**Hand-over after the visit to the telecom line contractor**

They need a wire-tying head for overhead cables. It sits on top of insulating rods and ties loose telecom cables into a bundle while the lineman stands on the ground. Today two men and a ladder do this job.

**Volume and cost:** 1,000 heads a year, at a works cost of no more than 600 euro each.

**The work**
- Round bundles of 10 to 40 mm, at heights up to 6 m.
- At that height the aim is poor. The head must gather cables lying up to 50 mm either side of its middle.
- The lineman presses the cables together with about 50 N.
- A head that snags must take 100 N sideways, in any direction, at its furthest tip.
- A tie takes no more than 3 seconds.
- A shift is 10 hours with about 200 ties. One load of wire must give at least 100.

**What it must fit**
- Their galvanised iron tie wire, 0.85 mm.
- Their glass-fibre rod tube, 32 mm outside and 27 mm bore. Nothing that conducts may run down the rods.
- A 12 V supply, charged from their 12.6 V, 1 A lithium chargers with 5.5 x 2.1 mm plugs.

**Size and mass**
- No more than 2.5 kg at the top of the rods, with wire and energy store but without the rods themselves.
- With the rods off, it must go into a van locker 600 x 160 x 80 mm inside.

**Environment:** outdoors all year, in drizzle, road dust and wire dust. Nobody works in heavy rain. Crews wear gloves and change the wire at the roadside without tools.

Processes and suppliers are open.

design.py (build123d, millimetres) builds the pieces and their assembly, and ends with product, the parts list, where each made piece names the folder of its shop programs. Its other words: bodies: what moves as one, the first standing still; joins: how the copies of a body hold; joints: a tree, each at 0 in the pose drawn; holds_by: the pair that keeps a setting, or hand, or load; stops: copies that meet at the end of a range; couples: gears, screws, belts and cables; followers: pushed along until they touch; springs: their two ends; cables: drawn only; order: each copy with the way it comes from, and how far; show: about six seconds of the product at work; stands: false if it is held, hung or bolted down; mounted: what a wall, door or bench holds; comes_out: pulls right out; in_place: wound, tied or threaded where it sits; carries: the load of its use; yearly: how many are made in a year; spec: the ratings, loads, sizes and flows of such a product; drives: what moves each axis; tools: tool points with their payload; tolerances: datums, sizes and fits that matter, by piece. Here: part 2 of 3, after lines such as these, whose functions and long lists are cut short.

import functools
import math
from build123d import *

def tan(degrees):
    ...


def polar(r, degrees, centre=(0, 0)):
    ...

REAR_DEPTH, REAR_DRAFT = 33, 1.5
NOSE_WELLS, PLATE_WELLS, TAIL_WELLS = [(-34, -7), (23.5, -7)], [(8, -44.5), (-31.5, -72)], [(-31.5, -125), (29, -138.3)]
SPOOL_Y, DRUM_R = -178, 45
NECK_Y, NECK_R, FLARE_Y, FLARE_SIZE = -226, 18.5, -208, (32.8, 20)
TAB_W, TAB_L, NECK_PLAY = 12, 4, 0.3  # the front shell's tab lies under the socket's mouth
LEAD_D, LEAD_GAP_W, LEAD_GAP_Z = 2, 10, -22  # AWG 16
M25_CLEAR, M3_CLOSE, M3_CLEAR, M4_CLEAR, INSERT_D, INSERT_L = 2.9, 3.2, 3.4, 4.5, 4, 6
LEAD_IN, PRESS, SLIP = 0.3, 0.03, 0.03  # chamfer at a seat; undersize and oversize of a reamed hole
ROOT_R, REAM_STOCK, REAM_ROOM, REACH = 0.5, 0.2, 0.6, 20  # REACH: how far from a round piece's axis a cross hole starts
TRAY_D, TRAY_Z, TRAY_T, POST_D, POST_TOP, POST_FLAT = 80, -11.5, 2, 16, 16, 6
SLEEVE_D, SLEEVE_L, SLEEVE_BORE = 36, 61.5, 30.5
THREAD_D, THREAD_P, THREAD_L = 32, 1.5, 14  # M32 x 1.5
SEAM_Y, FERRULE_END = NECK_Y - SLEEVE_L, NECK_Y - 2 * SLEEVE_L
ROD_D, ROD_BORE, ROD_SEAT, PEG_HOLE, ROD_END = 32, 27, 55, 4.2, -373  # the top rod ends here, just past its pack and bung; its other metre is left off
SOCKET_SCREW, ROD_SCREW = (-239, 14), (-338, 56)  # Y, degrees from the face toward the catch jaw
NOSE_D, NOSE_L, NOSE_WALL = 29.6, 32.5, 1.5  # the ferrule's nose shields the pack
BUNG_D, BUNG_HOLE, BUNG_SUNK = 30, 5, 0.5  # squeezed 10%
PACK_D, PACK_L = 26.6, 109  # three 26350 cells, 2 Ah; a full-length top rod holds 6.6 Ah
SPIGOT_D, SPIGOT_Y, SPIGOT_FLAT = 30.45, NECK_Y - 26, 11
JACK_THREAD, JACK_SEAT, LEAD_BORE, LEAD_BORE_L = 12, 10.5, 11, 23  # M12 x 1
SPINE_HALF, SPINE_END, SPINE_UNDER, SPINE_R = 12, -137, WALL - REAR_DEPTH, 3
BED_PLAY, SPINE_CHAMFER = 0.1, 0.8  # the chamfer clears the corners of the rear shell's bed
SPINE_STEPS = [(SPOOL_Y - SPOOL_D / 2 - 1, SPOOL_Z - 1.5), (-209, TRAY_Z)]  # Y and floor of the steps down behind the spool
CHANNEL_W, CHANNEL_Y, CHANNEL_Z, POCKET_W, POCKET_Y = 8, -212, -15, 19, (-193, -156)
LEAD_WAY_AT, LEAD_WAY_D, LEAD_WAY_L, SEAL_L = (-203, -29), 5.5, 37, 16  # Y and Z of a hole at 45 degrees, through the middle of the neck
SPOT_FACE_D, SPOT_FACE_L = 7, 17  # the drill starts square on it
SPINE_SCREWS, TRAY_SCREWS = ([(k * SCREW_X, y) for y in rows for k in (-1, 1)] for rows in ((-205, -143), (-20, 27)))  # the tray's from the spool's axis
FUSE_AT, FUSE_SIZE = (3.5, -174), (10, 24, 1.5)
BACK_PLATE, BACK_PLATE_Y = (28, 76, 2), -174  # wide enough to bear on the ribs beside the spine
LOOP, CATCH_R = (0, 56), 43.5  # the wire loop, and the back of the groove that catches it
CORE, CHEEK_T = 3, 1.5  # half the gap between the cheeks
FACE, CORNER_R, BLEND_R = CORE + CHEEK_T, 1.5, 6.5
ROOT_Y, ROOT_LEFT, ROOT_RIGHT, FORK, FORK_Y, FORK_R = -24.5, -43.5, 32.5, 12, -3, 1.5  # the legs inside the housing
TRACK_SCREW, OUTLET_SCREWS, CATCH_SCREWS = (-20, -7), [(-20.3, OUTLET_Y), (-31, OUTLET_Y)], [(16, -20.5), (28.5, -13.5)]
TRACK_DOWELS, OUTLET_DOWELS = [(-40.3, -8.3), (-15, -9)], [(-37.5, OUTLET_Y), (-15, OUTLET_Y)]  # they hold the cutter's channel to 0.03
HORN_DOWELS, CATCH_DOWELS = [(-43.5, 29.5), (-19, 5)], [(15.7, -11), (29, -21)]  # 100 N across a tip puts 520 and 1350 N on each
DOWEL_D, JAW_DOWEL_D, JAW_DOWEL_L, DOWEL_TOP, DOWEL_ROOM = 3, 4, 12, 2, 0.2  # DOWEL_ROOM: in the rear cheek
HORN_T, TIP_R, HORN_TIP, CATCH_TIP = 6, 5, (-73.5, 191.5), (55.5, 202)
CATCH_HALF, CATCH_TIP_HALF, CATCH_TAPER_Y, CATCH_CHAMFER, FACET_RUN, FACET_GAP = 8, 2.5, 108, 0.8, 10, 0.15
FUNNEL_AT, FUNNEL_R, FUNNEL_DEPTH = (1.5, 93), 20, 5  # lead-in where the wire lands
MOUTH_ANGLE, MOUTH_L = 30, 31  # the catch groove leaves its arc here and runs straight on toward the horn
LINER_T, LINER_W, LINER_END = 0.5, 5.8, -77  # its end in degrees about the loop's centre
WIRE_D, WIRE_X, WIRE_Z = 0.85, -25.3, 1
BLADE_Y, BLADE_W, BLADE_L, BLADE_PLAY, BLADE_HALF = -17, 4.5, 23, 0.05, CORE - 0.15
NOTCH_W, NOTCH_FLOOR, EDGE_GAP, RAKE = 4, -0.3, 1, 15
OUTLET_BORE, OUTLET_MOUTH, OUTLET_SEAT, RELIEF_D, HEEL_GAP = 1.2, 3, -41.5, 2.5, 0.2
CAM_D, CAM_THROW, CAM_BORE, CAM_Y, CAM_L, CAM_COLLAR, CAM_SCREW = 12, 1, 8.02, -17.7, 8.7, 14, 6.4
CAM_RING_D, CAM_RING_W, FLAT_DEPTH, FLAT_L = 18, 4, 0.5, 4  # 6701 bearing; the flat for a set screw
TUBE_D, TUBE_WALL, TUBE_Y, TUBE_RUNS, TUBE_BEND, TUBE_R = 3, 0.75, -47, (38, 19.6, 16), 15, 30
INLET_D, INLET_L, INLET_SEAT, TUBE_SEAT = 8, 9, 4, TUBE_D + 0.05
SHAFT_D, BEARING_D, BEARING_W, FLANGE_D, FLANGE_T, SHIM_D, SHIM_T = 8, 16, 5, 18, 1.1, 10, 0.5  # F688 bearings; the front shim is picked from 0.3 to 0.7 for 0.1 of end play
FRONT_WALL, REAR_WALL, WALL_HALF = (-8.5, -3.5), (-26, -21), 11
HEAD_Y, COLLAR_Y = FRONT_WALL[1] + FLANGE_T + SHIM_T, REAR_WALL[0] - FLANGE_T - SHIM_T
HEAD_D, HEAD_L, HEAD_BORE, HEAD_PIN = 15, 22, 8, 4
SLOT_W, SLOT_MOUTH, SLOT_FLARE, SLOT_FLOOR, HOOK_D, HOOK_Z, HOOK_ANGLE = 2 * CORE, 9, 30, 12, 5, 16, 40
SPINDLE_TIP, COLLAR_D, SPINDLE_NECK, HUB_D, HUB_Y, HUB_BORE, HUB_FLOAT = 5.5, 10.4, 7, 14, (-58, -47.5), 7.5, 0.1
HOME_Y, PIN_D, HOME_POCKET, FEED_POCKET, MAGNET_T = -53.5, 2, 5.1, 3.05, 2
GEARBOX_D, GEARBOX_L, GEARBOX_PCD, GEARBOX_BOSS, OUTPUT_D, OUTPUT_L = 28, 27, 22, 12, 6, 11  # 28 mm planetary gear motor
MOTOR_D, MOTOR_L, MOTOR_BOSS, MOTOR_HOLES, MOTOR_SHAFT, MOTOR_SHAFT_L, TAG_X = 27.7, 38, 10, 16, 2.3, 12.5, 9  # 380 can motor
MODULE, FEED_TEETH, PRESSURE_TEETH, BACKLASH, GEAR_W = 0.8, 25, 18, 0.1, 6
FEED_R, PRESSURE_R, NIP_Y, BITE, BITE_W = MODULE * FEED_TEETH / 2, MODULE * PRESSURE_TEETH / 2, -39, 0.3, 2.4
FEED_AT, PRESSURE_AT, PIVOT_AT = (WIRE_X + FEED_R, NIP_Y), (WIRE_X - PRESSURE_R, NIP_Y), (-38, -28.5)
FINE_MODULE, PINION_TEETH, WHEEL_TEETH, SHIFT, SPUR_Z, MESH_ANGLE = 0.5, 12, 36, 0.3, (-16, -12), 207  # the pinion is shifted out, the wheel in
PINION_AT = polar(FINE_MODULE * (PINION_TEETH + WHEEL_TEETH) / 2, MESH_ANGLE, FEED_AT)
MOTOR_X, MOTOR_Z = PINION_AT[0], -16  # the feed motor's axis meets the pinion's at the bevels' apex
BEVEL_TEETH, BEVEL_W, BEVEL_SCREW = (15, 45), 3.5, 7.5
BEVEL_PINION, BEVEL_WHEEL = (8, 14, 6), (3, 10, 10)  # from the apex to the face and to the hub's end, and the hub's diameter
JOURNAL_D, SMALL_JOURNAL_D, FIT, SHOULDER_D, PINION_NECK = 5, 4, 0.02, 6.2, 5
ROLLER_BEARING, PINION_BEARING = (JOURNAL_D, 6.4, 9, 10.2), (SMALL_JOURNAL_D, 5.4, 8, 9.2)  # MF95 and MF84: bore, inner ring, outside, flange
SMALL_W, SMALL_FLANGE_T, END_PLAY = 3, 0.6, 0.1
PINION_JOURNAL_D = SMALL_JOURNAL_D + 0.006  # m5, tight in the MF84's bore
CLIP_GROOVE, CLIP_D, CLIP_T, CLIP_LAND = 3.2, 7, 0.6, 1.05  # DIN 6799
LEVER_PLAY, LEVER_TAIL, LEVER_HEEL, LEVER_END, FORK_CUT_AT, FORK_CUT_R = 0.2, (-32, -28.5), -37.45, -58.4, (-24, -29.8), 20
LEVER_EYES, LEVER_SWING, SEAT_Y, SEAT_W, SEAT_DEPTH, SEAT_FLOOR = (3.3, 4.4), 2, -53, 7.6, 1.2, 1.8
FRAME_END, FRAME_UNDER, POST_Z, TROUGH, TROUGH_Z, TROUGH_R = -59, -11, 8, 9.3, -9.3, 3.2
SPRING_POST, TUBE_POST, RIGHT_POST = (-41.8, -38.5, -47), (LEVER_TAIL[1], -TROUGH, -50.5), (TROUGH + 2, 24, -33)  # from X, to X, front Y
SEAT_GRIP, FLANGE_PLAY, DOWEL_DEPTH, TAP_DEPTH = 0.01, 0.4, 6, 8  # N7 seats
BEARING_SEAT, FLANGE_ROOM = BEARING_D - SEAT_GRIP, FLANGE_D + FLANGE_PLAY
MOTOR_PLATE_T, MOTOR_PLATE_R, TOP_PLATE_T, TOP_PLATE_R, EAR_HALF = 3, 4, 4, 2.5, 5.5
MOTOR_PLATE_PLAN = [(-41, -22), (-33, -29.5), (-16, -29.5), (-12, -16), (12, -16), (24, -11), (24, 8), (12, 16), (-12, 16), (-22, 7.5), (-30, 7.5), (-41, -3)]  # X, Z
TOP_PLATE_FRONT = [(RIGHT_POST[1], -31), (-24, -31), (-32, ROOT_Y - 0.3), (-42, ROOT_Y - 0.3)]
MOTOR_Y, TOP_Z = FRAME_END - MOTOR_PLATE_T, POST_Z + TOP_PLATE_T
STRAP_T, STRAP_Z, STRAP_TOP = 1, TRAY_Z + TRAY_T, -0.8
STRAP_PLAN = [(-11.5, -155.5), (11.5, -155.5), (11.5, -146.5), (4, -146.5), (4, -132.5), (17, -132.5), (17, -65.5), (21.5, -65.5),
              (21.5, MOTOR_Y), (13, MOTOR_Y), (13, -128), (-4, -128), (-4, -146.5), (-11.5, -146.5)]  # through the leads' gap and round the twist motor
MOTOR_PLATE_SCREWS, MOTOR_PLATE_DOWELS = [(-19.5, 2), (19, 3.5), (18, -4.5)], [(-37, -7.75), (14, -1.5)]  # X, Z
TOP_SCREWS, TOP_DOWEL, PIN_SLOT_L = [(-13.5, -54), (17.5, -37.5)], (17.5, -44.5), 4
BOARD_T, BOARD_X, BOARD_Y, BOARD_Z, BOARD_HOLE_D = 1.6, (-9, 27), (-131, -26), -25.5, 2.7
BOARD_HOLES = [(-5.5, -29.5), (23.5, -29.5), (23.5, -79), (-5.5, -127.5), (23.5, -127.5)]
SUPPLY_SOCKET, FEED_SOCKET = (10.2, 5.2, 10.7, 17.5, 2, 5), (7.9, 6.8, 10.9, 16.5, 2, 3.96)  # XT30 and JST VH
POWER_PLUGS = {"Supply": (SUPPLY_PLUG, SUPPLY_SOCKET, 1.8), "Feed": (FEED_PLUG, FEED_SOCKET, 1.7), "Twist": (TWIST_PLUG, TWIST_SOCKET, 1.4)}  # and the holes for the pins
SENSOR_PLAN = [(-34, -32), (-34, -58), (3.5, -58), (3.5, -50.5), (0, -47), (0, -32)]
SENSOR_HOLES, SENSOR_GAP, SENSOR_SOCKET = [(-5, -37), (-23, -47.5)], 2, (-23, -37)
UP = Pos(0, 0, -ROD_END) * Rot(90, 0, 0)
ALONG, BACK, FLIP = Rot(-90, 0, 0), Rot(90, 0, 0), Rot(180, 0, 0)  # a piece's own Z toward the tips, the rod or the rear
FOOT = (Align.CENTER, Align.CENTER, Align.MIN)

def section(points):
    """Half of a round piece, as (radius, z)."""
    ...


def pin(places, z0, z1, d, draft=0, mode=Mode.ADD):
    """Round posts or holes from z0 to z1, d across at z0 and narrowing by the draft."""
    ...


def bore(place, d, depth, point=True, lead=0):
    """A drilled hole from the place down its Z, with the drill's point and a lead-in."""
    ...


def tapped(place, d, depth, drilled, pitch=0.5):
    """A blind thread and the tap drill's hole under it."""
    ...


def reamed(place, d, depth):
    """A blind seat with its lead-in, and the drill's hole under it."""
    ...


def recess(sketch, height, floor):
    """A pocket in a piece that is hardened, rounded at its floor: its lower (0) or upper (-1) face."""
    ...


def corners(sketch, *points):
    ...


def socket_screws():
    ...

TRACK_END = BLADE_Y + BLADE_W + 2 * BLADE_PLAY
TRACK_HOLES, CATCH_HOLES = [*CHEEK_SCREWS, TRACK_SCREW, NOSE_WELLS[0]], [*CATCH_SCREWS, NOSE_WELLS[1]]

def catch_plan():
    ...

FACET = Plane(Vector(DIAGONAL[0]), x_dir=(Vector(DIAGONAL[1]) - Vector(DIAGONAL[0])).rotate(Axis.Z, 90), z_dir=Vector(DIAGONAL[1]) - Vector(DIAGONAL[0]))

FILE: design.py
def catch_groove():
    """The room that the groove takes: the loop, and the straight mouth."""
    heel = polar(CATCH_R, MOUTH_ANGLE, LOOP)
    with BuildSketch(Plane.XY.offset(-CORE)) as groove:
        with Locations(LOOP):
            Circle(CATCH_R)
        Polygon(LOOP, heel, polar(2 * MOUTH_L, MOUTH_ANGLE + 90, heel), align=None)
    return groove.sketch


def make_catch_jaw():
    """Catches the wire in the groove of its bow and leads it back to the twister. Its root lies between the cheeks."""
    end = CATCH_TIP[1] + TIP_R
    with BuildPart() as jaw:
        extrude(catch_plan(), amount=CATCH_HALF, both=True)
        with BuildSketch(Plane.YZ):
            Polygon((CATCH_TAPER_Y, CATCH_HALF), (end, CATCH_TIP_HALF), (end + 1, CATCH_TIP_HALF), (end + 1, CATCH_HALF), align=None)
            mirror(about=Plane.XZ)
        extrude(amount=70, mode=Mode.SUBTRACT)
        chamfer([e for e in jaw.edges().filter_by(Axis.Z, reverse=True) if abs(e.center().Y - CATCH_TAPER_Y) > 0.1], CATCH_CHAMFER)
        with BuildSketch(FACET):
            Polygon((-50, CORE), (FACET_GAP, CORE), (FACET_GAP, FACE), (FACET_RUN, CATCH_HALF), (-50, CATCH_HALF), align=None)
            mirror(about=Plane.XZ)
        extrude(amount=60, both=True, mode=Mode.SUBTRACT)
        extrude(catch_groove(), amount=2 * CORE, dir=(0, 0, 1), mode=Mode.SUBTRACT)
        with BuildPart(mode=Mode.PRIVATE) as funnel:
            revolve(section([(0, -CORE - FUNNEL_DEPTH), (FUNNEL_R - FUNNEL_DEPTH, -CORE - FUNNEL_DEPTH), (FUNNEL_R, -CORE), (FUNNEL_R, CORE), (FUNNEL_R - FUNNEL_DEPTH, CORE + FUNNEL_DEPTH), (0, CORE + FUNNEL_DEPTH)]), Axis.Z)
        add(Pos(*FUNNEL_AT) * funnel.part, mode=Mode.SUBTRACT)
        pin(CATCH_HOLES, -CORE, CORE, M3_CLEAR, mode=Mode.SUBTRACT)
        for at in CATCH_DOWELS:
            bore(Pos(*at, -CORE) * FLIP, JAW_DOWEL_D + SLIP, 2 * CORE + 1, lead=LEAD_IN)
    return jaw.part


def make_catch_liner():
    """Hard strip on the groove's back, where the wire's end lands and slides. Z is the loop's axis, and the mouth runs along Y."""
    with BuildPart() as liner:
        with BuildSketch(Plane.XZ), Locations((CATCH_R - LINER_T / 2, 0)):
            Rectangle(LINER_T, LINER_W)
        extrude(amount=MOUTH_L, dir=(0, 1, 0))
        revolve(liner.faces().sort_by(Axis.Y)[0], -Axis.Z, MOUTH_ANGLE - LINER_END)
    return liner.part


# ---------------------------------------------------------------- cutter and twister

BLADE_X = CAM_THROW - CAM_RING_D / 2


def blade_notch():
    edge = WIRE_X + EDGE_GAP - BLADE_X
    return [(edge - tan(RAKE), -1), (edge + (BLADE_W + 1) * tan(RAKE), BLADE_W + 1), (edge - NOTCH_W, BLADE_W + 1), (edge - NOTCH_W, -1)]


def make_cutter():
    """The ring on the cam pushes its end. The wire passes through the notch, whose bevelled flank shears it on the outlet plate."""
    with BuildPart() as blade:
        Box(BLADE_L, BLADE_W, 2 * BLADE_HALF, align=(Align.MAX, Align.MIN, Align.CENTER))
        with BuildSketch(Plane.XY.offset(NOTCH_FLOOR), mode=Mode.PRIVATE) as notch:
            Polygon(*blade_notch(), align=None)
        add(recess(notch.sketch, 2 * CORE, 0), mode=Mode.SUBTRACT)
    return blade.part


def make_outlet_plate():
    """The fixed half of the cutter. Its dowels set the shear gap; its heel seats the return spring."""
    with BuildPart() as plate:
        with BuildSketch(Plane.XY.offset(-CORE)) as plan:
            Polygon((ROOT_LEFT, ROOT_Y), (-FORK, ROOT_Y), (-FORK, BLADE_Y), (OUTLET_SEAT, BLADE_Y), (OUTLET_SEAT, TRACK_END - HEEL_GAP), (ROOT_LEFT, TRACK_END - HEEL_GAP), align=None)
            fillet(corners(plan, (ROOT_LEFT, ROOT_Y), (-FORK, ROOT_Y)), CORNER_R)
            with Locations((OUTLET_SEAT + RELIEF_D / 2, BLADE_Y)):
                Circle(RELIEF_D / 2, mode=Mode.SUBTRACT)  # relief for the spring's end
        extrude(amount=2 * CORE, dir=(0, 0, 1))
        pin(OUTLET_SCREWS, -CORE, CORE, M3_CLEAR, mode=Mode.SUBTRACT)
        pin(OUTLET_DOWELS, -CORE, CORE, DOWEL_D + SLIP, mode=Mode.SUBTRACT)
        bore(Pos(WIRE_X, ROOT_Y, WIRE_Z) * BACK, OUTLET_BORE, BLADE_Y - ROOT_Y + 1, lead=(OUTLET_MOUTH - OUTLET_BORE) / 2)
    return plate.part


def cross(z, turn=0):
    """The place of a hole across a round piece, from its -Y side turned about its axis."""
    return Rot(0, 0, turn) * Pos(0, -REACH, z) * BACK


def d_hole(d, flat):
    """A round hole with a flat on +X, so far from its axis."""
    with BuildSketch() as hole:
        Circle(d / 2)
        split(bisect_by=Plane.YZ.offset(flat), keep=Keep.BOTTOM)
    return hole.sketch


CAM_SEAT = CAM_D - FIT  # the thin bearing is bonded with retaining compound
CAM_PROFILE = [(CAM_SEAT / 2 - LEAD_IN, 0), (CAM_SEAT / 2, LEAD_IN), (CAM_SEAT / 2, CAM_RING_W), (CAM_COLLAR / 2, CAM_RING_W), (CAM_COLLAR / 2, CAM_L)]


def make_cam():
    """An eccentric for a ball bearing, which rolls on the cutter's end. Its set screw finds the spindle's flat one way only."""
    with BuildPart() as cam:
        revolve(Pos(CAM_THROW, 0) * section([(0, 0), *CAM_PROFILE, (0, CAM_L)]), Axis((CAM_THROW, 0, 0), (0, 0, 1)))
        bore(FLIP, CAM_BORE, CAM_L + 1, lead=LEAD_IN)
        bore(cross(CAM_SCREW, 90), 3, REACH, point=False)  # M3
    return cam.part


SPINDLE_FRONT = [(SHAFT_D / 2 - 0.5, SPINDLE_TIP), (SHAFT_D / 2 - 0.015, SPINDLE_TIP - 0.5), (SHAFT_D / 2 - 0.015, HEAD_Y), (SHAFT_D / 2, HEAD_Y - 0.2), (SHAFT_D / 2, COLLAR_Y),
                 (COLLAR_D / 2, COLLAR_Y), (COLLAR_D / 2, COLLAR_Y - 2)]
SPINDLE_BACK = [(SPINDLE_NECK / 2, COLLAR_Y - 2), (SPINDLE_NECK / 2, HUB_Y[1]), (HUB_D / 2, HUB_Y[1]), (HUB_D / 2, HUB_Y[0] + 0.5), (HUB_D / 2 - 0.5, HUB_Y[0])]


def hub_socket():
    with BuildSketch(Plane.XY.offset(HUB_Y[0])) as plan:
        add(d_hole(OUTPUT_D + 2 * HUB_FLOAT, OUTPUT_D / 2 - FLAT_DEPTH + HUB_FLOAT))
        fillet(plan.vertices().group_by(Axis.X)[-1], 1)
    return plan.sketch


def make_spindle():
    """The gear motor's flatted shaft floats in its hub, so that neither loads the other's bearings. The hub carries the home magnet."""
    with BuildPart() as spindle:
        revolve(section([(0, SPINDLE_TIP), *SPINDLE_FRONT, *SPINDLE_BACK, (0, HUB_Y[0])]), Axis.Z)
        extrude(hub_socket(), amount=HUB_BORE, dir=(0, 0, 1), mode=Mode.SUBTRACT)
        with Locations((SHAFT_D / 2 - FLAT_DEPTH, 0, CAM_Y + CAM_SCREW)):
            Box(SHAFT_D, SHAFT_D, FLAT_L, align=(Align.MIN, Align.CENTER, Align.CENTER), mode=Mode.SUBTRACT)
        bore(cross(HEAD_Y + HEAD_PIN), PIN_D, 2 * REACH)
        bore(Pos(0, -HUB_D / 2, HOME_Y) * BACK, HOME_POCKET, MAGNET_T, point=False)
    return spindle.part


HEAD_PROFILE = [(HEAD_D / 2 - 1, HEAD_L), (HEAD_D / 2, HEAD_L - 2), (HEAD_D / 2, 0.5), (HEAD_D / 2 - 0.5, 0)]


def head_slot():
    """As wide as the catch groove, and flared at both ends."""
    knee = math.sqrt(HEAD_D ** 2 - SLOT_MOUTH ** 2) / 2 - (SLOT_MOUTH - SLOT_W) / 2 / tan(SLOT_FLARE)
    side = [(knee, SLOT_W / 2), (HEAD_D, SLOT_W / 2 + (HEAD_D - knee) * tan(SLOT_FLARE))]
    side = [(-x, y) for x, y in side[::-1]] + side
    with BuildSketch(Plane.XY.offset(SLOT_FLOOR)) as slot:
        Polygon(*[(-x, -y) for x, y in side[::-1]], *side[::-1], align=None)
    return slot.sketch


def make_twisting_head():
    """The wraps run through the slot. The slanted hole undercuts each prong, which hooks them as the head turns."""
    with BuildPart() as head:
        revolve(section([(0, HEAD_L), *HEAD_PROFILE, (0, 0)]), Axis.Z)
        reamed(FLIP, SHAFT_D, HEAD_BORE)
        add(recess(head_slot(), HEAD_L, 0), mode=Mode.SUBTRACT)
        bore(cross(HOOK_Z, 90 - HOOK_ANGLE), HOOK_D, 2 * REACH)
        bore(cross(HEAD_PIN), PIN_D, 2 * REACH)
    return head.part


# ---------------------------------------------------------------- feed

def flank(teeth, module, shift=0, pressure=math.radians(20)):
    """Up one involute flank from root to tip, as (radius, degrees from the tooth's middle)."""
    pitch_r = module * teeth / 2
    base, tip, root = pitch_r * math.cos(pressure), pitch_r + (1 + shift) * module, pitch_r + (shift - 1.25) * module
    involute = lambda r: math.tan(a := math.acos(min(base / r, 1))) - a
    thick = module * (math.pi / 2 + 2 * shift * math.tan(pressure)) - BACKLASH * module / MODULE
    radii = [root] * (root < base) + [max(base, root) + (tip - max(base, root)) * k / 4 for k in range(5)]
    return [(r, math.degrees(thick / 2 / pitch_r + involute(pitch_r) - involute(r))) for r in radii]


def gear(teeth, module, shift=0):
    """Involute teeth across the axis, the first on +X."""
    points = flank(teeth, module, shift)
    (root, foot), (tip, land) = points[0], points[-1]
    with BuildSketch() as outline:
        with BuildLine():
            for middle in (360 * k / teeth for k in range(teeth)):
                for hand in (-1, 1):
                    side = [polar(r, middle + hand * a) for r, a in points]
                    Spline(*side[-5:])
                    if len(side) > 5:
                        Line(*side[:2])
                ThreePointArc(*[polar(tip, middle + k * land) for k in (-1, 0, 1)])
                ThreePointArc(polar(root, middle + foot), polar(root, middle + 180 / teeth), polar(root, middle + 360 / teeth - foot))
        make_face()
    return outline.sketch


def bevel_gear(teeth, mate, bore_d, face, end, hub_d):
    """A straight bevel gear with its apex at zero, and a gap on +X."""
    cone, reach = math.atan2(teeth, mate), FINE_MODULE * math.hypot(teeth, mate) / 2
    heel = Plane((reach * math.sin(cone), 0, reach * math.cos(cone)), x_dir=(math.cos(cone), 0, -math.sin(cone)), z_dir=(math.sin(cone), 0, math.cos(cone)))
    tip, root, back = [heel.from_local_coords((k * FINE_MODULE, 0)) for k in (1, -1.25, -1.4)]
    toe, virtual = 1 - BEVEL_W / reach, teeth / math.cos(cone)
    side = [polar(r, 180 / virtual - a, (-FINE_MODULE * virtual / 2, 0)) for r, a in flank(virtual, FINE_MODULE)]
    side.append((1.5 * FINE_MODULE, side[-1][1]))
    with BuildPart() as gap:
        for k in (toe - 0.1, 1.1):
            with BuildSketch(heel.offset((k - 1) * reach)):
                Polygon(*[(k * u, -k * v) for u, v in side], *[(k * u, k * v) for u, v in side[::-1]], align=None)
        loft(ruled=True)
    with BuildPart() as wheel:
        revolve(section([(bore_d / 2, face), (toe * root.X, face), (toe * tip.X, toe * tip.Z), (tip.X, tip.Z), (back.X, back.Z), (hub_d / 2, back.Z), (hub_d / 2, end), (bore_d / 2, end)]), Axis.Z)
        with PolarLocations(0, teeth):
            add(gap.part, mode=Mode.SUBTRACT)
    return wheel.part


def make_bevel_pinion():
    return bevel_gear(*BEVEL_TEETH, MOTOR_SHAFT - PRESS, *BEVEL_PINION)


def make_bevel_wheel():
    with BuildPart() as wheel:
        add(bevel_gear(*BEVEL_TEETH[::-1], SMALL_JOURNAL_D + FIT, *BEVEL_WHEEL))
        bore(cross(BEVEL_SCREW, 90), 3, REACH, point=False)  # M3
    return wheel.part


def wire_groove(pitch_r):
    return section([(pitch_r - BITE, -BITE_W / 2), (pitch_r + 2, -BITE_W / 2), (pitch_r + 2, BITE_W / 2), (pitch_r - BITE, BITE_W / 2)])


# along the feed roller, from the wire's plane: its ends, and the shoulders between the bearings' inner rings
WHEEL_SEAT = [z - WIRE_Z for z in SPUR_Z]
CLIP_Z = (WHEEL_SEAT[0] - CLIP_T - 0.05, WHEEL_SEAT[0])
ROLLER_ENDS = (CLIP_Z[0] - CLIP_LAND, TOP_Z - MAGNET_T / 2 - WIRE_Z)
ROLLER_SHOULDERS = (SMALL_FLANGE_T - FACE - WIRE_Z, POST_Z - SMALL_FLANGE_T - END_PLAY - WIRE_Z)


def make_feed_roller():
    """The groove through its teeth leaves stubs that bite the wire. The counting magnet stands half out of its upper end, so that the steel doesn't short it."""
    with BuildPart() as roller:
        pin([(0, 0)], *ROLLER_ENDS, JOURNAL_D - FIT)  # slid into its bearings, with retaining compound
        chamfer(roller.edges().filter_by(GeomType.CIRCLE), LEAD_IN)
        pin([(0, 0)], *ROLLER_SHOULDERS, SHOULDER_D)
        extrude(gear(FEED_TEETH, MODULE), amount=GEAR_W / 2, both=True)
        fillet([e for e in roller.edges().filter_by(GeomType.CIRCLE).filter_by_position(Axis.Z, -GEAR_W / 2, GEAR_W / 2) if e.is_closed], ROOT_R)
        revolve(wire_groove(FEED_R), Axis.Z, mode=Mode.SUBTRACT)
        bore(Pos(0, 0, ROLLER_ENDS[1]), FEED_POCKET, MAGNET_T / 2, point=False)
        block(JOURNAL_D / 2 - FLAT_DEPTH, JOURNAL_D, -JOURNAL_D, JOURNAL_D, ROLLER_ENDS[0], WHEEL_SEAT[1], Mode.SUBTRACT)
        add(Pos(0, 0, CLIP_Z[0]) * ring(CLIP_GROOVE, CLIP_D, CLIP_Z[1] - CLIP_Z[0]), mode=Mode.SUBTRACT)
    return roller.part


def make_pressure_roller():
    """Runs on two ball bearings."""
    with BuildPart() as roller:
        extrude(gear(PRESSURE_TEETH, MODULE), amount=GEAR_W / 2, both=True)
        revolve(wire_groove(PRESSURE_R), Axis.Z, mode=Mode.SUBTRACT)
        bore(Pos(0, 0, GEAR_W / 2), PINION_BEARING[2] - SEAT_GRIP, GEAR_W + 1, lead=LEAD_IN)
    return roller.part


def wheel_hole():
    return d_hole(JOURNAL_D, JOURNAL_D / 2 - FLAT_DEPTH + FIT)


def make_feed_wheel():
    """Sits on the feed roller's flat, behind an E-clip."""
    with BuildPart() as wheel:
        extrude(gear(WHEEL_TEETH, FINE_MODULE, -SHIFT), amount=SPUR_Z[1] - SPUR_Z[0], dir=(0, 0, 1))
        extrude(wheel_hole(), amount=SPUR_Z[1] - SPUR_Z[0], dir=(0, 0, 1), mode=Mode.SUBTRACT)
    return wheel.part


PINION_ENDS, PINION_SHOULDERS = (MOTOR_Z - BEVEL_WHEEL[1], -FACE), (MOTOR_Z - BEVEL_WHEEL[0], FRAME_UNDER - SMALL_FLANGE_T)
PINION_FLAT = MOTOR_Z - BEVEL_SCREW + FLAT_L / 2


def make_pinion_shaft():
    """Pressed into two bearings in the deck, whose grip takes the bevels' thrust. It carries the bevel wheel on a flat, against a shoulder."""
    with BuildPart() as shaft:
        pin([(0, 0)], *PINION_ENDS, SMALL_JOURNAL_D)
        pin([(0, 0)], PINION_SHOULDERS[1], PINION_ENDS[1], PINION_JOURNAL_D)
        rims = shaft.edges().filter_by(GeomType.CIRCLE).sort_by(Axis.Z)
        chamfer([rims[0], rims[-1]], LEAD_IN)
        pin([(0, 0)], *PINION_SHOULDERS, PINION_NECK)
        extrude(Pos(0, 0, SPUR_Z[0]) * gear(PINION_TEETH, FINE_MODULE, SHIFT), amount=SPUR_Z[1] - SPUR_Z[0], dir=(0, 0, 1))
        block(SMALL_JOURNAL_D / 2 - FLAT_DEPTH, JOURNAL_D, -JOURNAL_D, JOURNAL_D, PINION_ENDS[0], PINION_FLAT, Mode.SUBTRACT)
    return shaft.part


LEVER_Z = (LEVER_PLAY - FACE, POST_Z - LEVER_PLAY)


def spring_seat(face, way):
    """An open pocket for the end of the lever's spring, in an upright face."""
    with BuildSketch(Plane.XY.offset(SEAT_FLOOR)) as seat, Locations((face + way * (SEAT_DEPTH - 2), SEAT_Y)):
        RectangleRounded(4, SEAT_W, 1)
    return seat.sketch


def lever_plan():
    with BuildSketch() as plan:
        for at, r in zip((PIVOT_AT, PRESSURE_AT), LEVER_EYES):
            with Locations(at):
                Circle(r)
        make_hull()
        Polygon((PRESSURE_AT[0] - 4, NIP_Y), (LEVER_TAIL[0], SEAT_Y + SEAT_W / 2 + 1), (LEVER_TAIL[0], LEVER_END + 1.8), (LEVER_HEEL, LEVER_END + 1.8), (LEVER_HEEL, LEVER_END), (LEVER_TAIL[1], LEVER_END), (LEVER_TAIL[1], NIP_Y), align=None)
    return plan.sketch


def make_lever():
    """A fork round the pressure roller. The tail rests on the frame until wire lifts it; the heel ends its travel."""
    with BuildPart() as lever:
        extrude(Pos(0, 0, LEVER_Z[0]) * lever_plan(), amount=LEVER_Z[1] - LEVER_Z[0], dir=(0, 0, 1))
        pin([FORK_CUT_AT], WIRE_Z - GEAR_W / 2 - LEVER_PLAY, WIRE_Z + GEAR_W / 2 + LEVER_PLAY, 2 * FORK_CUT_R, mode=Mode.SUBTRACT)
        extrude(spring_seat(LEVER_TAIL[0], 1), amount=POST_Z, mode=Mode.SUBTRACT)
        bore(Pos(*PIVOT_AT, LEVER_Z[1]), DOWEL_D + SLIP, 14, lead=LEAD_IN)
        bore(Pos(*PRESSURE_AT, LEVER_Z[1]), SMALL_JOURNAL_D - PRESS, 14, lead=LEAD_IN)
    return lever.part


def make_guide_tube():
    """Leads the wire from the middle of the spool down to the rollers."""
    with BuildPart() as tube:
        with BuildLine(Plane.XZ) as path:
            last = Line((0, 0), (0, TUBE_RUNS[0]))
            for hand, run in ((-1, TUBE_RUNS[1]), (1, TUBE_RUNS[2])):
                last = JernArc(last @ 1, last % 1, TUBE_R, hand * TUBE_BEND)
                last = Line(last @ 1, last @ 1 + (last % 1) * run)
        with BuildSketch():
            Circle(TUBE_D / 2)
            Circle(TUBE_D / 2 - TUBE_WALL, mode=Mode.SUBTRACT)
        sweep(path=path.line)
    return tube.part


INLET_PROFILE = [(INLET_D / 2 - LEAD_IN, 0), (INLET_D / 2, LEAD_IN), (INLET_D / 2, INLET_L)]
INLET_BORE, INLET_MOUTH = TUBE_D - 2 * TUBE_WALL, INLET_D - 1


def make_inlet():
    """The bell mouth on the tube's end, where cap and housing meet."""
    with BuildPart() as inlet:
        revolve(section([(0, 0), *INLET_PROFILE, (0, INLET_L)]), Axis.Z)
        bore(Pos(0, 0, INLET_L), INLET_BORE, INLET_L, lead=(INLET_MOUTH - INLET_BORE) / 2)
        bore(FLIP, TUBE_SEAT, INLET_SEAT, point=False, lead=LEAD_IN)
    return inlet.part


# ---------------------------------------------------------------- frame

DECK_SCREWS = [TRACK_SCREW, *OUTLET_SCREWS, *CATCH_SCREWS]
DECK_DOWELS = [([*TRACK_DOWELS, *OUTLET_DOWELS, PIVOT_AT], DOWEL_D), (CATCH_DOWELS, JAW_DOWEL_D)]


def frame_plan():
    with BuildSketch() as plan:
        Polygon((ROOT_LEFT, FRONT_WALL[1]), (ROOT_LEFT, ROOT_Y), (SPRING_POST[0], SPRING_POST[2]), (SPRING_POST[0], FRAME_END), (RIGHT_POST[1], FRAME_END), (RIGHT_POST[1], RIGHT_POST[2]),
                (ROOT_RIGHT, ROOT_Y), (ROOT_RIGHT, FRONT_WALL[1]), align=None)
        fillet(corners(plan, (ROOT_LEFT, FRONT_WALL[1]), (ROOT_RIGHT, FRONT_WALL[1])), CORNER_R)
        fillet(corners(plan, RIGHT_POST[1:]), BLEND_R)
    return plan.sketch


def cam_window():
    with BuildSketch(Plane.XY.offset(FRAME_UNDER)) as plan, Locations((0, (FRONT_WALL[0] + REAR_WALL[1]) / 2)):
        RectangleRounded(CAM_RING_D + 2 * CAM_THROW + 1.6, FRONT_WALL[0] - REAR_WALL[1], TROUGH_R)
    return plan.sketch


def trough():
    """Room for the spindle's collar and hub."""
    with BuildSketch(Plane.XY.offset(TROUGH_Z)) as plan, Locations((0, REAR_WALL[0] - 20)):
        RectangleRounded(2 * TROUGH, 40, TROUGH_R)
    return plan.sketch


def block(x0, x1, y0, y1, z0, z1, mode=Mode.ADD):
    with Locations((x0, y0, z0)):
        Box(x1 - x0, y1 - y0, z1 - z0, align=Align.MIN, mode=mode)


def make_frame():
    """A deck for jaws and feed, two walls for the spindle's bearings, and posts for the plates."""
    with BuildPart() as frame:
        extrude(Pos(0, 0, FRAME_UNDER) * frame_plan(), amount=-FACE - FRAME_UNDER, dir=(0, 0, 1))
        for y0, y1 in (FRONT_WALL, REAR_WALL):
            block(-WALL_HALF, WALL_HALF, y0, y1, -FACE, WALL_HALF)
        for x0, x1, y in (SPRING_POST, TUBE_POST, RIGHT_POST):
            block(x0, x1, FRAME_END, y, -FACE, POST_Z)
        extrude(cam_window(), amount=-FACE - FRAME_UNDER, mode=Mode.SUBTRACT)
        extrude(trough(), amount=-FACE - TROUGH_Z, mode=Mode.SUBTRACT)
        extrude(spring_seat(SPRING_POST[1], -1), amount=POST_Z, mode=Mode.SUBTRACT)
        bore(Pos(0, REAR_WALL[0] - TROUGH_R, 0) * BACK, FLANGE_ROOM, TROUGH_R, point=False)
        for place in (Pos(0, REAR_WALL[0], 0) * BACK, Pos(0, FRONT_WALL[1], 0) * ALONG):
            bore(place, BEARING_SEAT, BEARING_W + 1, point=False, lead=LEAD_IN)
        pin(DECK_SCREWS, FRAME_UNDER, -FACE, 3, mode=Mode.SUBTRACT)
        pin(NOSE_WELLS, FRAME_UNDER, -FACE, M3_CLEAR, mode=Mode.SUBTRACT)
        bore(Pos(*FEED_AT, -FACE), ROLLER_BEARING[2] - SEAT_GRIP, 7, lead=LEAD_IN)
        pin([PINION_AT], -FACE - SMALL_FLANGE_T, -FACE, PINION_BEARING[3] + FLANGE_PLAY, mode=Mode.SUBTRACT)
        bore(Pos(*PINION_AT, FRAME_UNDER) * FLIP, PINION_BEARING[2] - SEAT_GRIP, 7, lead=LEAD_IN)
        for places, d in DECK_DOWELS:
            for at in places:
                bore(Pos(*at, -FACE), d - PRESS, 7, lead=LEAD_IN)
        for place in (Pos(*TOP_DOWEL, POST_Z), *[Pos(x, FRAME_END, z) * BACK for x, z in MOTOR_PLATE_DOWELS]):
            reamed(place, DOWEL_D - PRESS, DOWEL_DEPTH)
        for place in (*[Pos(*at, POST_Z) for at in TOP_SCREWS], *[Pos(x, FRAME_END, z) * BACK for x, z in MOTOR_PLATE_SCREWS]):
            tapped(place, 3, TAP_DEPTH, TAP_DEPTH + 1.5)
        bore(Pos(WIRE_X, FRAME_END, WIRE_Z) * BACK, TUBE_SEAT, 9, lead=LEAD_IN)
    return frame.part


GEARBOX_SCREWS = [polar(GEARBOX_PCD / 2, 45 + 90 * k) for k in range(4)]
MOTOR_SCREWS = [(MOTOR_X + k * MOTOR_HOLES / 2, MOTOR_Z) for k in (-1, 1)]
PLATE_PILOTS = [((0, 0), GEARBOX_BOSS), ((MOTOR_X, MOTOR_Z), MOTOR_BOSS), (MOTOR_PLATE_DOWELS[0], DOWEL_D)]
SUNK_D = 6.72  # ISO 10642 M3


def pin_slot(first, second):
    """A plate stands on two pins: a round hole takes the first, and this slot, which points at it, the second."""
    with BuildSketch() as slot, Locations(second):
        SlotOverall(PIN_SLOT_L, DOWEL_D + SLIP, rotation=math.degrees(math.atan2(second[1] - first[1], second[0] - first[0])))
    return slot.sketch


def motor_plate_plan():
    with BuildSketch() as plan:
        Polygon(*MOTOR_PLATE_PLAN, align=None)
        fillet(plan.vertices(), MOTOR_PLATE_R)
        for places, d in (([(WIRE_X, WIRE_Z)], TUBE_D + 0.6), (MOTOR_PLATE_SCREWS + GEARBOX_SCREWS, M3_CLEAR)):
            with Locations(*places):
                Circle(d / 2, mode=Mode.SUBTRACT)
    return plan.sketch


def make_motor_plate():
    """Carries both motors, each on a reamed pilot; z = 0 lies on the frame."""
    with BuildPart() as plate:
        extrude(motor_plate_plan(), amount=MOTOR_PLATE_T, dir=(0, 0, 1))
        for at in GEARBOX_SCREWS:
            bore(Pos(*at) * FLIP, M3_CLEAR, 4, lead=(SUNK_D - M3_CLEAR) / 2)
        pin(MOTOR_SCREWS, 0, MOTOR_PLATE_T, M25_CLEAR, mode=Mode.SUBTRACT)
        for at, d in PLATE_PILOTS:
            pin([at], 0, MOTOR_PLATE_T, d + SLIP, mode=Mode.SUBTRACT)
        extrude(pin_slot(*MOTOR_PLATE_DOWELS), amount=MOTOR_PLATE_T, dir=(0, 0, 1), mode=Mode.SUBTRACT)
    return plate.part

def top_plate_plan():
    (x, y), end = PLATE_WELLS[1], FRAME_END + 0.3
    with BuildSketch() as plan:
        ear = [(x - EAR_HALF, y), (x - EAR_HALF, y - EAR_HALF), (x + EAR_HALF, y - EAR_HALF), (x + EAR_HALF, y)]
        Polygon(TOP_PLATE_FRONT[-1], (x - 10, end), *ear, (x + 8, end), (RIGHT_POST[1], end), *TOP_PLATE_FRONT[:-1], align=None)
        fillet(plan.vertices(), TOP_PLATE_R)
        with Locations(*TOP_SCREWS):
            Circle(M3_CLEAR / 2, mode=Mode.SUBTRACT)
    return plan.sketch


def make_top_plate():
    """Holds the upper ends of the feed roller and the lever's pin, the sensor board, and two of the shell's screws."""
    with BuildPart() as plate:
        extrude(top_plate_plan(), amount=TOP_PLATE_T, dir=(0, 0, 1))
        for at in TOP_SCREWS:
            bore(Pos(*at, TOP_PLATE_T), M3_CLEAR, 5, lead=(SUNK_D - M3_CLEAR) / 2)
        pin([FEED_AT], 0, TOP_PLATE_T, ROLLER_BEARING[2] - SEAT_GRIP, mode=Mode.SUBTRACT)
        pin([PIVOT_AT], 0, TOP_PLATE_T, DOWEL_D + SLIP, mode=Mode.SUBTRACT)
        extrude(pin_slot(PIVOT_AT, TOP_DOWEL), amount=TOP_PLATE_T, dir=(0, 0, 1), mode=Mode.SUBTRACT)
        pin(PLATE_WELLS + SENSOR_HOLES, 0, TOP_PLATE_T, 3, mode=Mode.SUBTRACT)
    return plate.part


def make_controller():
    with BuildPart() as board:
        with BuildSketch():
            with Locations((sum(BOARD_X) / 2, sum(BOARD_Y) / 2)):
                RectangleRounded(BOARD_X[1] - BOARD_X[0], BOARD_Y[1] - BOARD_Y[0], 2)
            with Locations(*BOARD_HOLES):
                Circle(BOARD_HOLE_D / 2, mode=Mode.SUBTRACT)
            for place, (*_, poles, pitch), hole in POWER_PLUGS.values():
                with Locations(place), GridLocations(0, pitch, 1, poles):
                    Circle(hole / 2, mode=Mode.SUBTRACT)
        extrude(amount=BOARD_T)
    return board.part


def make_sensor_board():
    with BuildPart() as board:
        with BuildSketch() as plan:
            Polygon(*SENSOR_PLAN, align=None)
            fillet(plan.vertices(), 1.5)
            with Locations(*SENSOR_HOLES):
                Circle(M3_CLOSE / 2, mode=Mode.SUBTRACT)
        extrude(amount=BOARD_T)
    return board.part


# ---------------------------------------------------------------- coupling; z = 0 of each piece is its face toward the seam or the rod

def radial(z, degrees):
    return [cross(z, degrees + turn) for turn in (0, 180)]


SLEEVE_R, EDGE, MOUTH, SOCKET_THREAD_L = SLEEVE_D / 2, 0.4, 0.5, THREAD_L + 2
FERRULE_NOSE = [(NOSE_D / 2 - 1, NOSE_L), (NOSE_D / 2, NOSE_L - 1), (NOSE_D / 2, THREAD_L), (THREAD_D / 2, THREAD_L - 1.2)]
RELIEF_L, PLUG_HOLE, ROD_FIT = 3, 10, ROD_D + 0.1


def make_socket():
    """Slides over the spine's spigot with 0.05 of play, which its two screws draw shut; the ferrule screws into its lower end."""
    with BuildPart() as socket:
        revolve(section([(0, 0), (SLEEVE_R - EDGE, 0), (SLEEVE_R, EDGE), (SLEEVE_R, SLEEVE_L - EDGE), (SLEEVE_R - EDGE, SLEEVE_L), (0, SLEEVE_L)]), Axis.Z)
        bore(Pos(0, 0, SLEEVE_L), SLEEVE_BORE, SLEEVE_L, lead=MOUTH)
        bore(FLIP, THREAD_D, SOCKET_THREAD_L, point=False, lead=LEAD_IN)
        for place in radial(SOCKET_SCREW[0] - SEAM_Y, SOCKET_SCREW[1]):
            bore(place, M4_CLEAR, 8)
    return socket.part


def make_ferrule():
    """Bonded to the rod. Its nose holds the pack's end, whose plug stands through it."""
    mouth = Pos(0, 0, -SLEEVE_L) * FLIP
    with BuildPart() as ferrule:
        revolve(section([(0, NOSE_L), *FERRULE_NOSE, (THREAD_D / 2, RELIEF_L), (NOSE_D / 2, RELIEF_L), (NOSE_D / 2, 0),
                         (SLEEVE_R - EDGE, 0), (SLEEVE_R, -EDGE), (SLEEVE_R, EDGE - SLEEVE_L), (SLEEVE_R - EDGE, -SLEEVE_L), (0, -SLEEVE_L)]), Axis.Z)
        bore(mouth, ROD_FIT, ROD_SEAT, point=False, lead=MOUTH)
        bore(mouth, ROD_BORE, SLEEVE_L + NOSE_L - NOSE_WALL, point=False)
        bore(mouth, PLUG_HOLE, SLEEVE_L + NOSE_L)
        for place in radial(ROD_SCREW[0] - SEAM_Y, ROD_SCREW[1]):
            bore(place, 4, 8)  # M4 in a 2 mm wall: the screw clamps nothing, its tip only pegs the bonded rod
    return ferrule.part


ROD_L = FERRULE_END + ROD_SEAT - ROD_END


def make_rod():
    with BuildPart() as rod:
        pin([(0, 0)], 0, ROD_L, ROD_D)
        pin([(0, 0)], 0, ROD_L, ROD_BORE, mode=Mode.SUBTRACT)
        for place in radial(ROD_SCREW[0] - ROD_END, ROD_SCREW[1]):
            bore(place, PEG_HOLE, 8)
    return rod.part


LEAD_WAY = Pos(0, *LEAD_WAY_AT) * Rot(-135, 0, 0)
WEDGE_Y = NECK_Y - SPINE_UNDER - SLEEVE_R  # where the slope from the socket's rim meets the underside


def spine_plan():
    with BuildSketch(Plane.XY.offset(SPINE_UNDER)) as plan:
        with Locations((0, NECK_Y)):
            Rectangle(2 * SPINE_HALF, SPINE_END - NECK_Y, align=(Align.CENTER, Align.MIN))
        fillet(plan.vertices().group_by(Axis.Y)[-1], SPINE_R)
    return plan.sketch


def spine_channel():
    with BuildSketch(Plane.XY.offset(SPINE_UNDER)) as channel:
        with Locations((0, CHANNEL_Y)):
            RectangleRounded(CHANNEL_W, SPINE_END - CHANNEL_Y + 10, SPINE_R + 0.2, align=(Align.CENTER, Align.MIN))
        with Locations((0, sum(POCKET_Y) / 2)):
            RectangleRounded(POCKET_W, POCKET_Y[1] - POCKET_Y[0], SPINE_R + 0.2)
    return channel.sketch


def make_spine():
    """Carries the head on the pole: a spigot in the socket, and a beam behind the spool that the rear shell is screwed to.

    It holds the supply jack on the axis, and the leads run in its channel.
    """
    (y0, z0), (y1, z1) = SPINE_STEPS
    with BuildPart() as beam:
        extrude(spine_plan(), amount=SPIGOT_FLAT - SPINE_UNDER)
        chamfer(beam.edges().group_by(Axis.Z)[0].sort_by(Axis.Y)[1:], SPINE_CHAMFER)
        with BuildSketch(Plane.YZ) as side:
            Polygon((NECK_Y, -SLEEVE_R), (WEDGE_Y, SPINE_UNDER), (SPINE_END, SPINE_UNDER), (SPINE_END, z1), (y1, z1), (y1, z0), (y0, z0), (y0, SPIGOT_FLAT), (NECK_Y, SPIGOT_FLAT), align=None)
            fillet(corners(side, *SPINE_STEPS), SPINE_R)
        extrude(amount=SPINE_HALF, both=True, mode=Mode.INTERSECT)
        extrude(spine_channel(), amount=CHANNEL_Z - SPINE_UNDER, dir=(0, 0, 1), mode=Mode.SUBTRACT)
    r, end = SPIGOT_D / 2, Pos(0, SPIGOT_Y, 0) * BACK
    with BuildPart() as spine:
        with BuildSketch():
            Polygon((0, SPIGOT_Y), (r - MOUTH, SPIGOT_Y), (r, SPIGOT_Y + MOUTH), (r, NECK_Y), (0, NECK_Y), align=None)
        revolve(axis=Axis.Y)
        block(-r, r, NECK_Y - TAB_L - NECK_PLAY, NECK_Y, SPIGOT_FLAT, r, Mode.SUBTRACT)
        add(beam.part)
        bore(end, LEAD_BORE, LEAD_BORE_L)
        bore(end, JACK_THREAD, JACK_SEAT, point=False)
        bore(LEAD_WAY, SPOT_FACE_D, SPOT_FACE_L, point=False)
        bore(LEAD_WAY, LEAD_WAY_D, LEAD_WAY_L)
        for place in socket_screws():
            bore(place, 4, SLEEVE_R - 3)  # M4
        for at in SPINE_SCREWS:
            tapped(Pos(*at, SPINE_UNDER) * FLIP, 4, TAP_DEPTH + 1, TAP_DEPTH + 2.5, 0.7)
        for x, y in TRAY_SCREWS:
            tapped(Pos(x, y + SPOOL_Y, TRAY_Z), 3, TAP_DEPTH, TAP_DEPTH + 1.5)
    return spine.part


def make_back_plate():
    """Spreads the pull of the spine's screws over the back of the rear shell."""
    with BuildPart() as plate:
        with BuildSketch(), Locations((0, BACK_PLATE_Y)):
            RectangleRounded(*BACK_PLATE[:2], SPINE_R)
        extrude(amount=BACK_PLATE[2])
        pin(SPINE_SCREWS, 0, BACK_PLATE[2], M4_CLEAR, mode=Mode.SUBTRACT)
    return plate.part


def make_safety_strap():
    """Holds the frame to the spine if the rear shell breaks. It lies on the spool's tray, runs beside the twist motor and bends up under a frame screw."""
    back, face, (x, z) = STRAP_PLAN[0][1] - 1, MOTOR_Y - STRAP_T, MOTOR_PLATE_SCREWS[2]
    with BuildPart() as strap:
        with BuildSketch(Plane.YZ) as side:
            Polygon((back, STRAP_Z), (MOTOR_Y, STRAP_Z), (MOTOR_Y, STRAP_TOP), (face, STRAP_TOP), (face, STRAP_Z + STRAP_T), (back, STRAP_Z + STRAP_T), align=None)
            fillet(corners(side, (MOTOR_Y, STRAP_Z)), 2 * STRAP_T)
            fillet(corners(side, (face, STRAP_Z + STRAP_T)), STRAP_T)
        extrude(amount=30, both=True)
        with BuildSketch(Plane.XY.offset(STRAP_Z)) as plan:
            Polygon(*STRAP_PLAN, align=None)
            fillet(corners(plan, *STRAP_PLAN[:8], *STRAP_PLAN[10:]), 1)
        extrude(amount=REACH, mode=Mode.INTERSECT)
        pin([(k, y + SPOOL_Y) for k, y in TRAY_SCREWS[2:]], STRAP_Z, STRAP_Z + STRAP_T, M3_CLEAR, mode=Mode.SUBTRACT)
        bore(Pos(x, MOTOR_Y + 1, z) * ALONG, M3_CLEAR, STRAP_T + 2, point=False)
        bore(Pos(0, MOTOR_Y + 1, 0) * ALONG, GEARBOX_D + 1.6, STRAP_T + 3, point=False)  # clear of the gearbox
    return strap.part


# ---------------------------------------------------------------- springs and bought parts

def ring(inside, outside, length, flange=None):
    """A sleeve from z = 0 up; its flange (across, thick) lies below."""
    with BuildPart() as sleeve:
        pin([(0, 0)], 0, length, outside)
        if flange:
            pin([(0, 0)], -flange[1], 0, flange[0])
        pin([(0, 0)], -5, length, inside, mode=Mode.SUBTRACT)
    return sleeve.part


def bearing(bore_d, inner_d, outside, flange_d=None, width=SMALL_W, flange_t=SMALL_FLANGE_T):
    """The outer and the inner ring; a flange lies below z = 0."""
    if not flange_d:
        return ring(inner_d, outside, width), ring(bore_d, inner_d, width)
    return ring(inner_d, outside, width - flange_t, (flange_d, flange_t)), ring(bore_d, inner_d, width - flange_t, (inner_d, flange_t))


def coil(wire, outside, turns, free, fitted):
    return ring(outside - 2 * wire, outside, fitted)


def screw(d, length, head, key, top):
    """A screw with a hexagon socket; head is its outline from the shank up to the top face."""
    with BuildPart() as part:
        revolve(section([(0, -length), (d / 2 - 0.12 * d, -length), (d / 2, 0.12 * d - length), *head, (0, top)]), Axis.Z)
        with BuildSketch(Plane.XY.offset(top)):
            RegularPolygon(key / 2, 6, major_radius=False)
        extrude(amount=-0.4 * d, mode=Mode.SUBTRACT)
    return part.part


def button_screw(d, length):
    with BuildPart() as part:
        with BuildSketch(Plane.XZ):
            with BuildLine():
                Polyline((0.42 * d, 0.55 * d), (0, 0.55 * d), (0, -length), (0.38 * d, -length), (d / 2, 0.12 * d - length), (d / 2, 0), (0.95 * d, 0), (0.95 * d, 0.08 * d))
                RadiusArc((0.95 * d, 0.08 * d), (0.42 * d, 0.55 * d), -1.1 * d)
            make_face()
        revolve(axis=Axis.Z)
        with BuildSketch(Plane.XY.offset(0.55 * d)):
            RegularPolygon((d + 1) / 4, 6, major_radius=False)
        extrude(amount=-0.4 * d, mode=Mode.SUBTRACT)
    return part.part


def cap_screw(d, length):
    return screw(d, length, [(d / 2, 0), (d - 0.25, 0), (d - 0.25, 0.9 * d), (0.9 * d - 0.2, d)], d - 0.5, d)


def sunk_screw(length):
    return screw(3, length, [(1.5, 1.5 - SUNK_D / 2), (SUNK_D / 2, 0)], 2, 0)


def set_screw(d, length):
    return screw(d, length, [(d / 2, 0)], d / 2, 0)


def tapping_screw(d, length):
    with BuildPart() as part:
        revolve(section([(0, -length), (0.1 * d, -length), (d / 2, 0.8 * d - length), (d / 2, 0), (0.95 * d, 0), (0.95 * d, 0.48 * d), (0.62 * d, 0.83 * d), (0, 0.83 * d)]), Axis.Z)
        with Locations((0, 0, 0.83 * d)), PolarLocations(0, 2, angular_range=180):
            Box(d, 0.2 * d, d, mode=Mode.SUBTRACT)
    return part.part


def nut(d, flats, high):
    with BuildPart() as part:
        with BuildSketch():
            RegularPolygon(flats / 2, 6, major_radius=False)
            Circle(d / 2, mode=Mode.SUBTRACT)
        extrude(amount=high)
    return part.part


def insert(d, length, hole):
    with BuildPart() as part:
        pin([(0, 0)], -length, 0, hole)
        pin([(0, 0)], -length, 0, d, mode=Mode.SUBTRACT)
    return part.part


def make_wheel_clip():
    with BuildPart() as clip:
        add(ring(CLIP_GROOVE, CLIP_D, CLIP_T))
        with BuildSketch():
            Polygon((0, -1.2), (-CLIP_D / 2, -1.8), (-CLIP_D / 2, 1.8), (0, 1.2), align=None)
        extrude(amount=CLIP_T, dir=(0, 0, 1), mode=Mode.SUBTRACT)
    return clip.part


def dowel(d, length, lead=0.3):
    with BuildPart() as part:
        pin([(0, 0)], 0, length, d)
        chamfer(part.edges().filter_by(GeomType.CIRCLE), lead)
    return part.part


def spring_pin(d, length):
    with BuildPart() as part:
        Cylinder(d / 2, length)
        chamfer(part.edges().filter_by(GeomType.CIRCLE), 0.2)
        Cylinder(0.3 * d, length, mode=Mode.SUBTRACT)
        Box(d, 0.1 * d, length, align=(Align.MIN, Align.CENTER, Align.CENTER), mode=Mode.SUBTRACT)
    return part.part


def make_cap_bolt():
    with BuildPart() as bolt:
        revolve(section([(0, -12), (1.9, -12), (2.5, -11.4), (2.5, 0), (0, 0)]), Axis.Z)
        with BuildSketch():
            RegularPolygon(4, 6, major_radius=False)
        extrude(amount=3.5)
    return bolt.part


def motor_can(start):
    """A can motor that ends in its brush plate, with two solder tags."""
    pin([(0, 0)], start - MOTOR_L, start, MOTOR_D)
    pin([(0, 0)], start - MOTOR_L - 2.5, start - MOTOR_L, MOTOR_BOSS)
    with Locations((0, 0, start - MOTOR_L)), GridLocations(2 * TAG_X, 0, 2, 1):
        Box(0.5, 2.8, 3.5, align=(Align.CENTER, Align.CENTER, Align.MAX))


def make_feed_motor():
    with BuildPart() as motor:
        motor_can(0)
        pin([(0, 0)], 0, 2.5, MOTOR_BOSS)
        pin([(0, 0)], -10, 2.5, MOTOR_SHAFT + 0.05, mode=Mode.SUBTRACT)
        pin([(k * MOTOR_HOLES / 2, 0) for k in (-1, 1)], -4, 0, 2.5, mode=Mode.SUBTRACT)
    return motor.part


def make_feed_motor_shaft():
    with BuildPart() as shaft:
        add(Pos(0, 0, -10) * dowel(MOTOR_SHAFT, MOTOR_SHAFT_L + 10, 0.2))
    return shaft.part


def make_twist_motor():
    with BuildPart() as motor:
        pin([(0, 0)], -GEARBOX_L, 0, GEARBOX_D)
        motor_can(-GEARBOX_L)
        pin([(0, 0)], 0, 2, GEARBOX_BOSS)
        pin([(0, 0)], -10, 2, OUTPUT_D + 0.05, mode=Mode.SUBTRACT)
        pin(GEARBOX_SCREWS, -6, 0, 3, mode=Mode.SUBTRACT)
    return motor.part


def make_twist_motor_shaft():
    with BuildPart() as shaft:
        add(Pos(0, 0, -10) * dowel(OUTPUT_D - 0.02, OUTPUT_L + 10, 0.5))
        block(OUTPUT_D / 2 - FLAT_DEPTH, OUTPUT_D, -OUTPUT_D, OUTPUT_D, OUTPUT_L - 8, OUTPUT_L, Mode.SUBTRACT)
    return shaft.part


def make_main_switch():
    with BuildPart() as switch:
        block(-9.5, 9.5, -6.35, 6.35, -11, 0)
        block(-10.5, 10.5, -7.5, 7.5, 0, 2)
        with Locations((0, 0, -14.05)), GridLocations(7, 0, 2, 1):
            Box(0.8, 4.8, 6.1)
        with BuildSketch(Plane.XZ):
            Polygon((-7.9, 2), (7.9, 2), (8.3, 5.1), (0, 3.6), (-8.3, 3.1), align=None)
        extrude(amount=5, both=True)
    return switch.part


def jack(thread, length, flange):
    """A panel socket for a 5.5 mm plug, with its centre pin and two tags."""
    with BuildPart() as part:
        pin([(0, 0)], -length, 0, thread)
        pin([(0, 0)], 0, 2, flange)
        pin([(0, 0)], 1 - length, 2, 5.6, mode=Mode.SUBTRACT)
        pin([(0, 0)], -length, 0, 2)
        with Locations((0, 0, -length - 2.5)), GridLocations(5, 0, 2, 1):
            Box(0.5, 2.5, 5)
    return part.part


def make_charging_jack():
    return jack(8, 8, 10)


def make_dust_cap():
    with BuildPart() as cap:
        pin([(0, 0)], 0, 1.5, 11)
        add(Pos(0, 0, -5) * ring(2.2, 5.6 + 2 * PRESS, 5))
    return cap.part


def make_charge_diode():
    with BuildPart() as diode:
        pin([(0, 0)], 0, 10, 0.8)
        pin([(0, 0)], 2, 7.2, 2.7)
    return diode.part


def make_strap_fuse():
    with BuildPart() as fuse:
        Box(*FUSE_SIZE, align=FOOT)
    return fuse.part


def make_lead_seal():
    """Fills the spine's hole round the two leads, so that they don't chafe and no water reaches the supply jack's tags."""
    with BuildPart() as seal:
        pin([(0, 0)], 0, SEAL_L, LEAD_WAY_D)
        pin([(k * 0.6 * LEAD_D, 0) for k in (-1, 1)], 0, SEAL_L, LEAD_D, mode=Mode.SUBTRACT)
    return seal.part


def make_button():
    with BuildPart() as button:
        Box(6, 6, 3.5, align=FOOT)
        pin([(0, 0)], 3.5, 8, 3.5)
    return button.part


def make_supply_jack():
    return jack(12, 9, 14)


def make_battery():
    """Three cells in line with their protection board, and the plug that meets the supply jack."""
    with BuildPart() as pack:
        add(Pos(0, 0, -PACK_L) * dowel(PACK_D, PACK_L, 1))
        pin([(0, 0)], 0, NOSE_WALL + 0.5, 9.5)
        pin([(0, 0)], 0, 11.5, 5.5)
        pin([(0, 0)], 3, 11.5, 2.05, mode=Mode.SUBTRACT)
    return pack.part


def socket(long, wide, high, plugged, poles, pitch):
    """A shrouded header with its pins; the slot in its wall takes the plug's key."""
    with BuildPart() as header:
        Box(long, wide, high, align=FOOT)
        block(0.7 - long / 2, long / 2 - 0.7, 0.7 - wide / 2, wide / 2 - 0.7, 2, high, Mode.SUBTRACT)
        block(-1, 1, 0, wide, 2, high, Mode.SUBTRACT)
        with GridLocations(pitch, 0, poles, 1):
            Box(pitch / 4, pitch / 4, high - 1, align=FOOT)
    return header.part


def plug(long, wide, high, plugged, poles, pitch):
    with BuildPart() as housing:
        block(0.7 - long / 2, long / 2 - 0.7, 0.7 - PRESS - wide / 2, wide / 2 - 0.7 + PRESS, 2, plugged)
        block(-0.9, 0.9, 0, wide / 2, 3, plugged)
        with GridLocations(pitch, 0, poles, 1):
            Cylinder(min(0.3 * pitch, 0.6 * LEAD_D), plugged, align=FOOT, mode=Mode.SUBTRACT)
    return housing.part


VH_BASE, VH_POST = 3.2, 1.14


def make_feed_socket():
    """An open header: two posts, and the wall that the plug latches on."""
    long, wide, high, _, poles, pitch = FEED_SOCKET
    with BuildPart() as header:
        Box(long, wide, VH_BASE, align=FOOT)
        block(1 - long / 2, long / 2 - 1, wide / 2 - 1, wide / 2, 0, high - 1.5)
        with GridLocations(pitch, 0, poles, 1):
            Cylinder(VH_POST / 2, high, align=FOOT)
    return header.part


def make_feed_plug():
    long, wide, high, plugged, poles, pitch = FEED_SOCKET
    with BuildPart() as housing:
        block(-long / 2, long / 2, -wide / 2, wide / 2 - 1.1, VH_BASE, plugged)
        contacts = [(k * pitch / 2, 0) for k in (-1, 1)]
        pin(contacts, 0, high, VH_POST - PRESS, mode=Mode.SUBTRACT)
        pin(contacts, high, plugged, 1.2 * LEAD_D, mode=Mode.SUBTRACT)
    return housing.part


def make_aerial():
    """A coil that lies along the board's edge, on a soldered foot."""
    with BuildPart() as aerial:
        add(Pos(0, 0.4, 4) * BACK * ring(3, 4.6, 20))
        pin([(0, 0)], 0, 2.2, 0.7)
        Box(2.5, 3, 0.4, align=FOOT)
    return aerial.part


PACK_Y = SEAM_Y + NOSE_L - NOSE_WALL


def make_bung():
    """Grips the rod's bore with about 150 N, wherever it stands, and holds the pack against its jack. The hole vents the cells and takes a hook to pull it out."""
    with BuildPart() as bung:
        add(Pos(0, 0, BUNG_SUNK) * dowel(BUNG_D, PACK_Y - PACK_L - ROD_END - BUNG_SUNK, 1.8))
        pin([(0, 0)], 0, BUNG_D, BUNG_HOLE, mode=Mode.SUBTRACT)
    return bung.part


# ---------------------------------------------------------------- assembly

APEX = (*PINION_AT, MOTOR_Z)
SPUR_RATIO, BEVEL_RATIO = WHEEL_TEETH / PINION_TEETH, BEVEL_TEETH[1] / BEVEL_TEETH[0]
PINION_TURN = MESH_ANGLE - 180 + SPUR_RATIO * (MESH_ANGLE % (360 / WHEEL_TEETH) - 180 / WHEEL_TEETH)  # a tooth in a gap
BEVEL_TURN = 270 + BEVEL_RATIO * (PINION_TURN - 270) - 180 / BEVEL_TEETH[0]
SEAL_AT, JACK_TAG_Z = SPOT_FACE_L, 13 - REAR_DEPTH  # how far down the leads' hole; the tips of the charging jack's tags

if __name__ == "__main__":
    def on(x, y, z):
        return UP * Pos(x, y, z)

    jaw_screw, horn_screw, plate_screw, nose_screw, tail_screw = (button_screw(3, n) for n in (16, 20, 8, 30, 20))
    frame_screw, motor_screw, top_screw, gearbox_screw = cap_screw(3, 10), cap_screw(2.5, 6), sunk_screw(10), sunk_screw(8)
    socket_screw, spine_screw, rod_screw, board_screw = button_screw(4, 12), button_screw(4, 12), button_screw(4, 4), tapping_screw(2.2, 6.5)
    outer_ring, inner_ring, shim = ring(10.6, BEARING_D, BEARING_W - FLANGE_T, (FLANGE_D, FLANGE_T)), ring(SHAFT_D, 10.6, BEARING_W), ring(SHAFT_D + 0.1, SHIM_D, SHIM_T)
    shell_insert, horn_nut, spacer, locating_pin = insert(3, INSERT_L, INSERT_D), nut(3, 5.5, 4), ring(3.2, 6, SENSOR_GAP), dowel(DOWEL_D, 8)
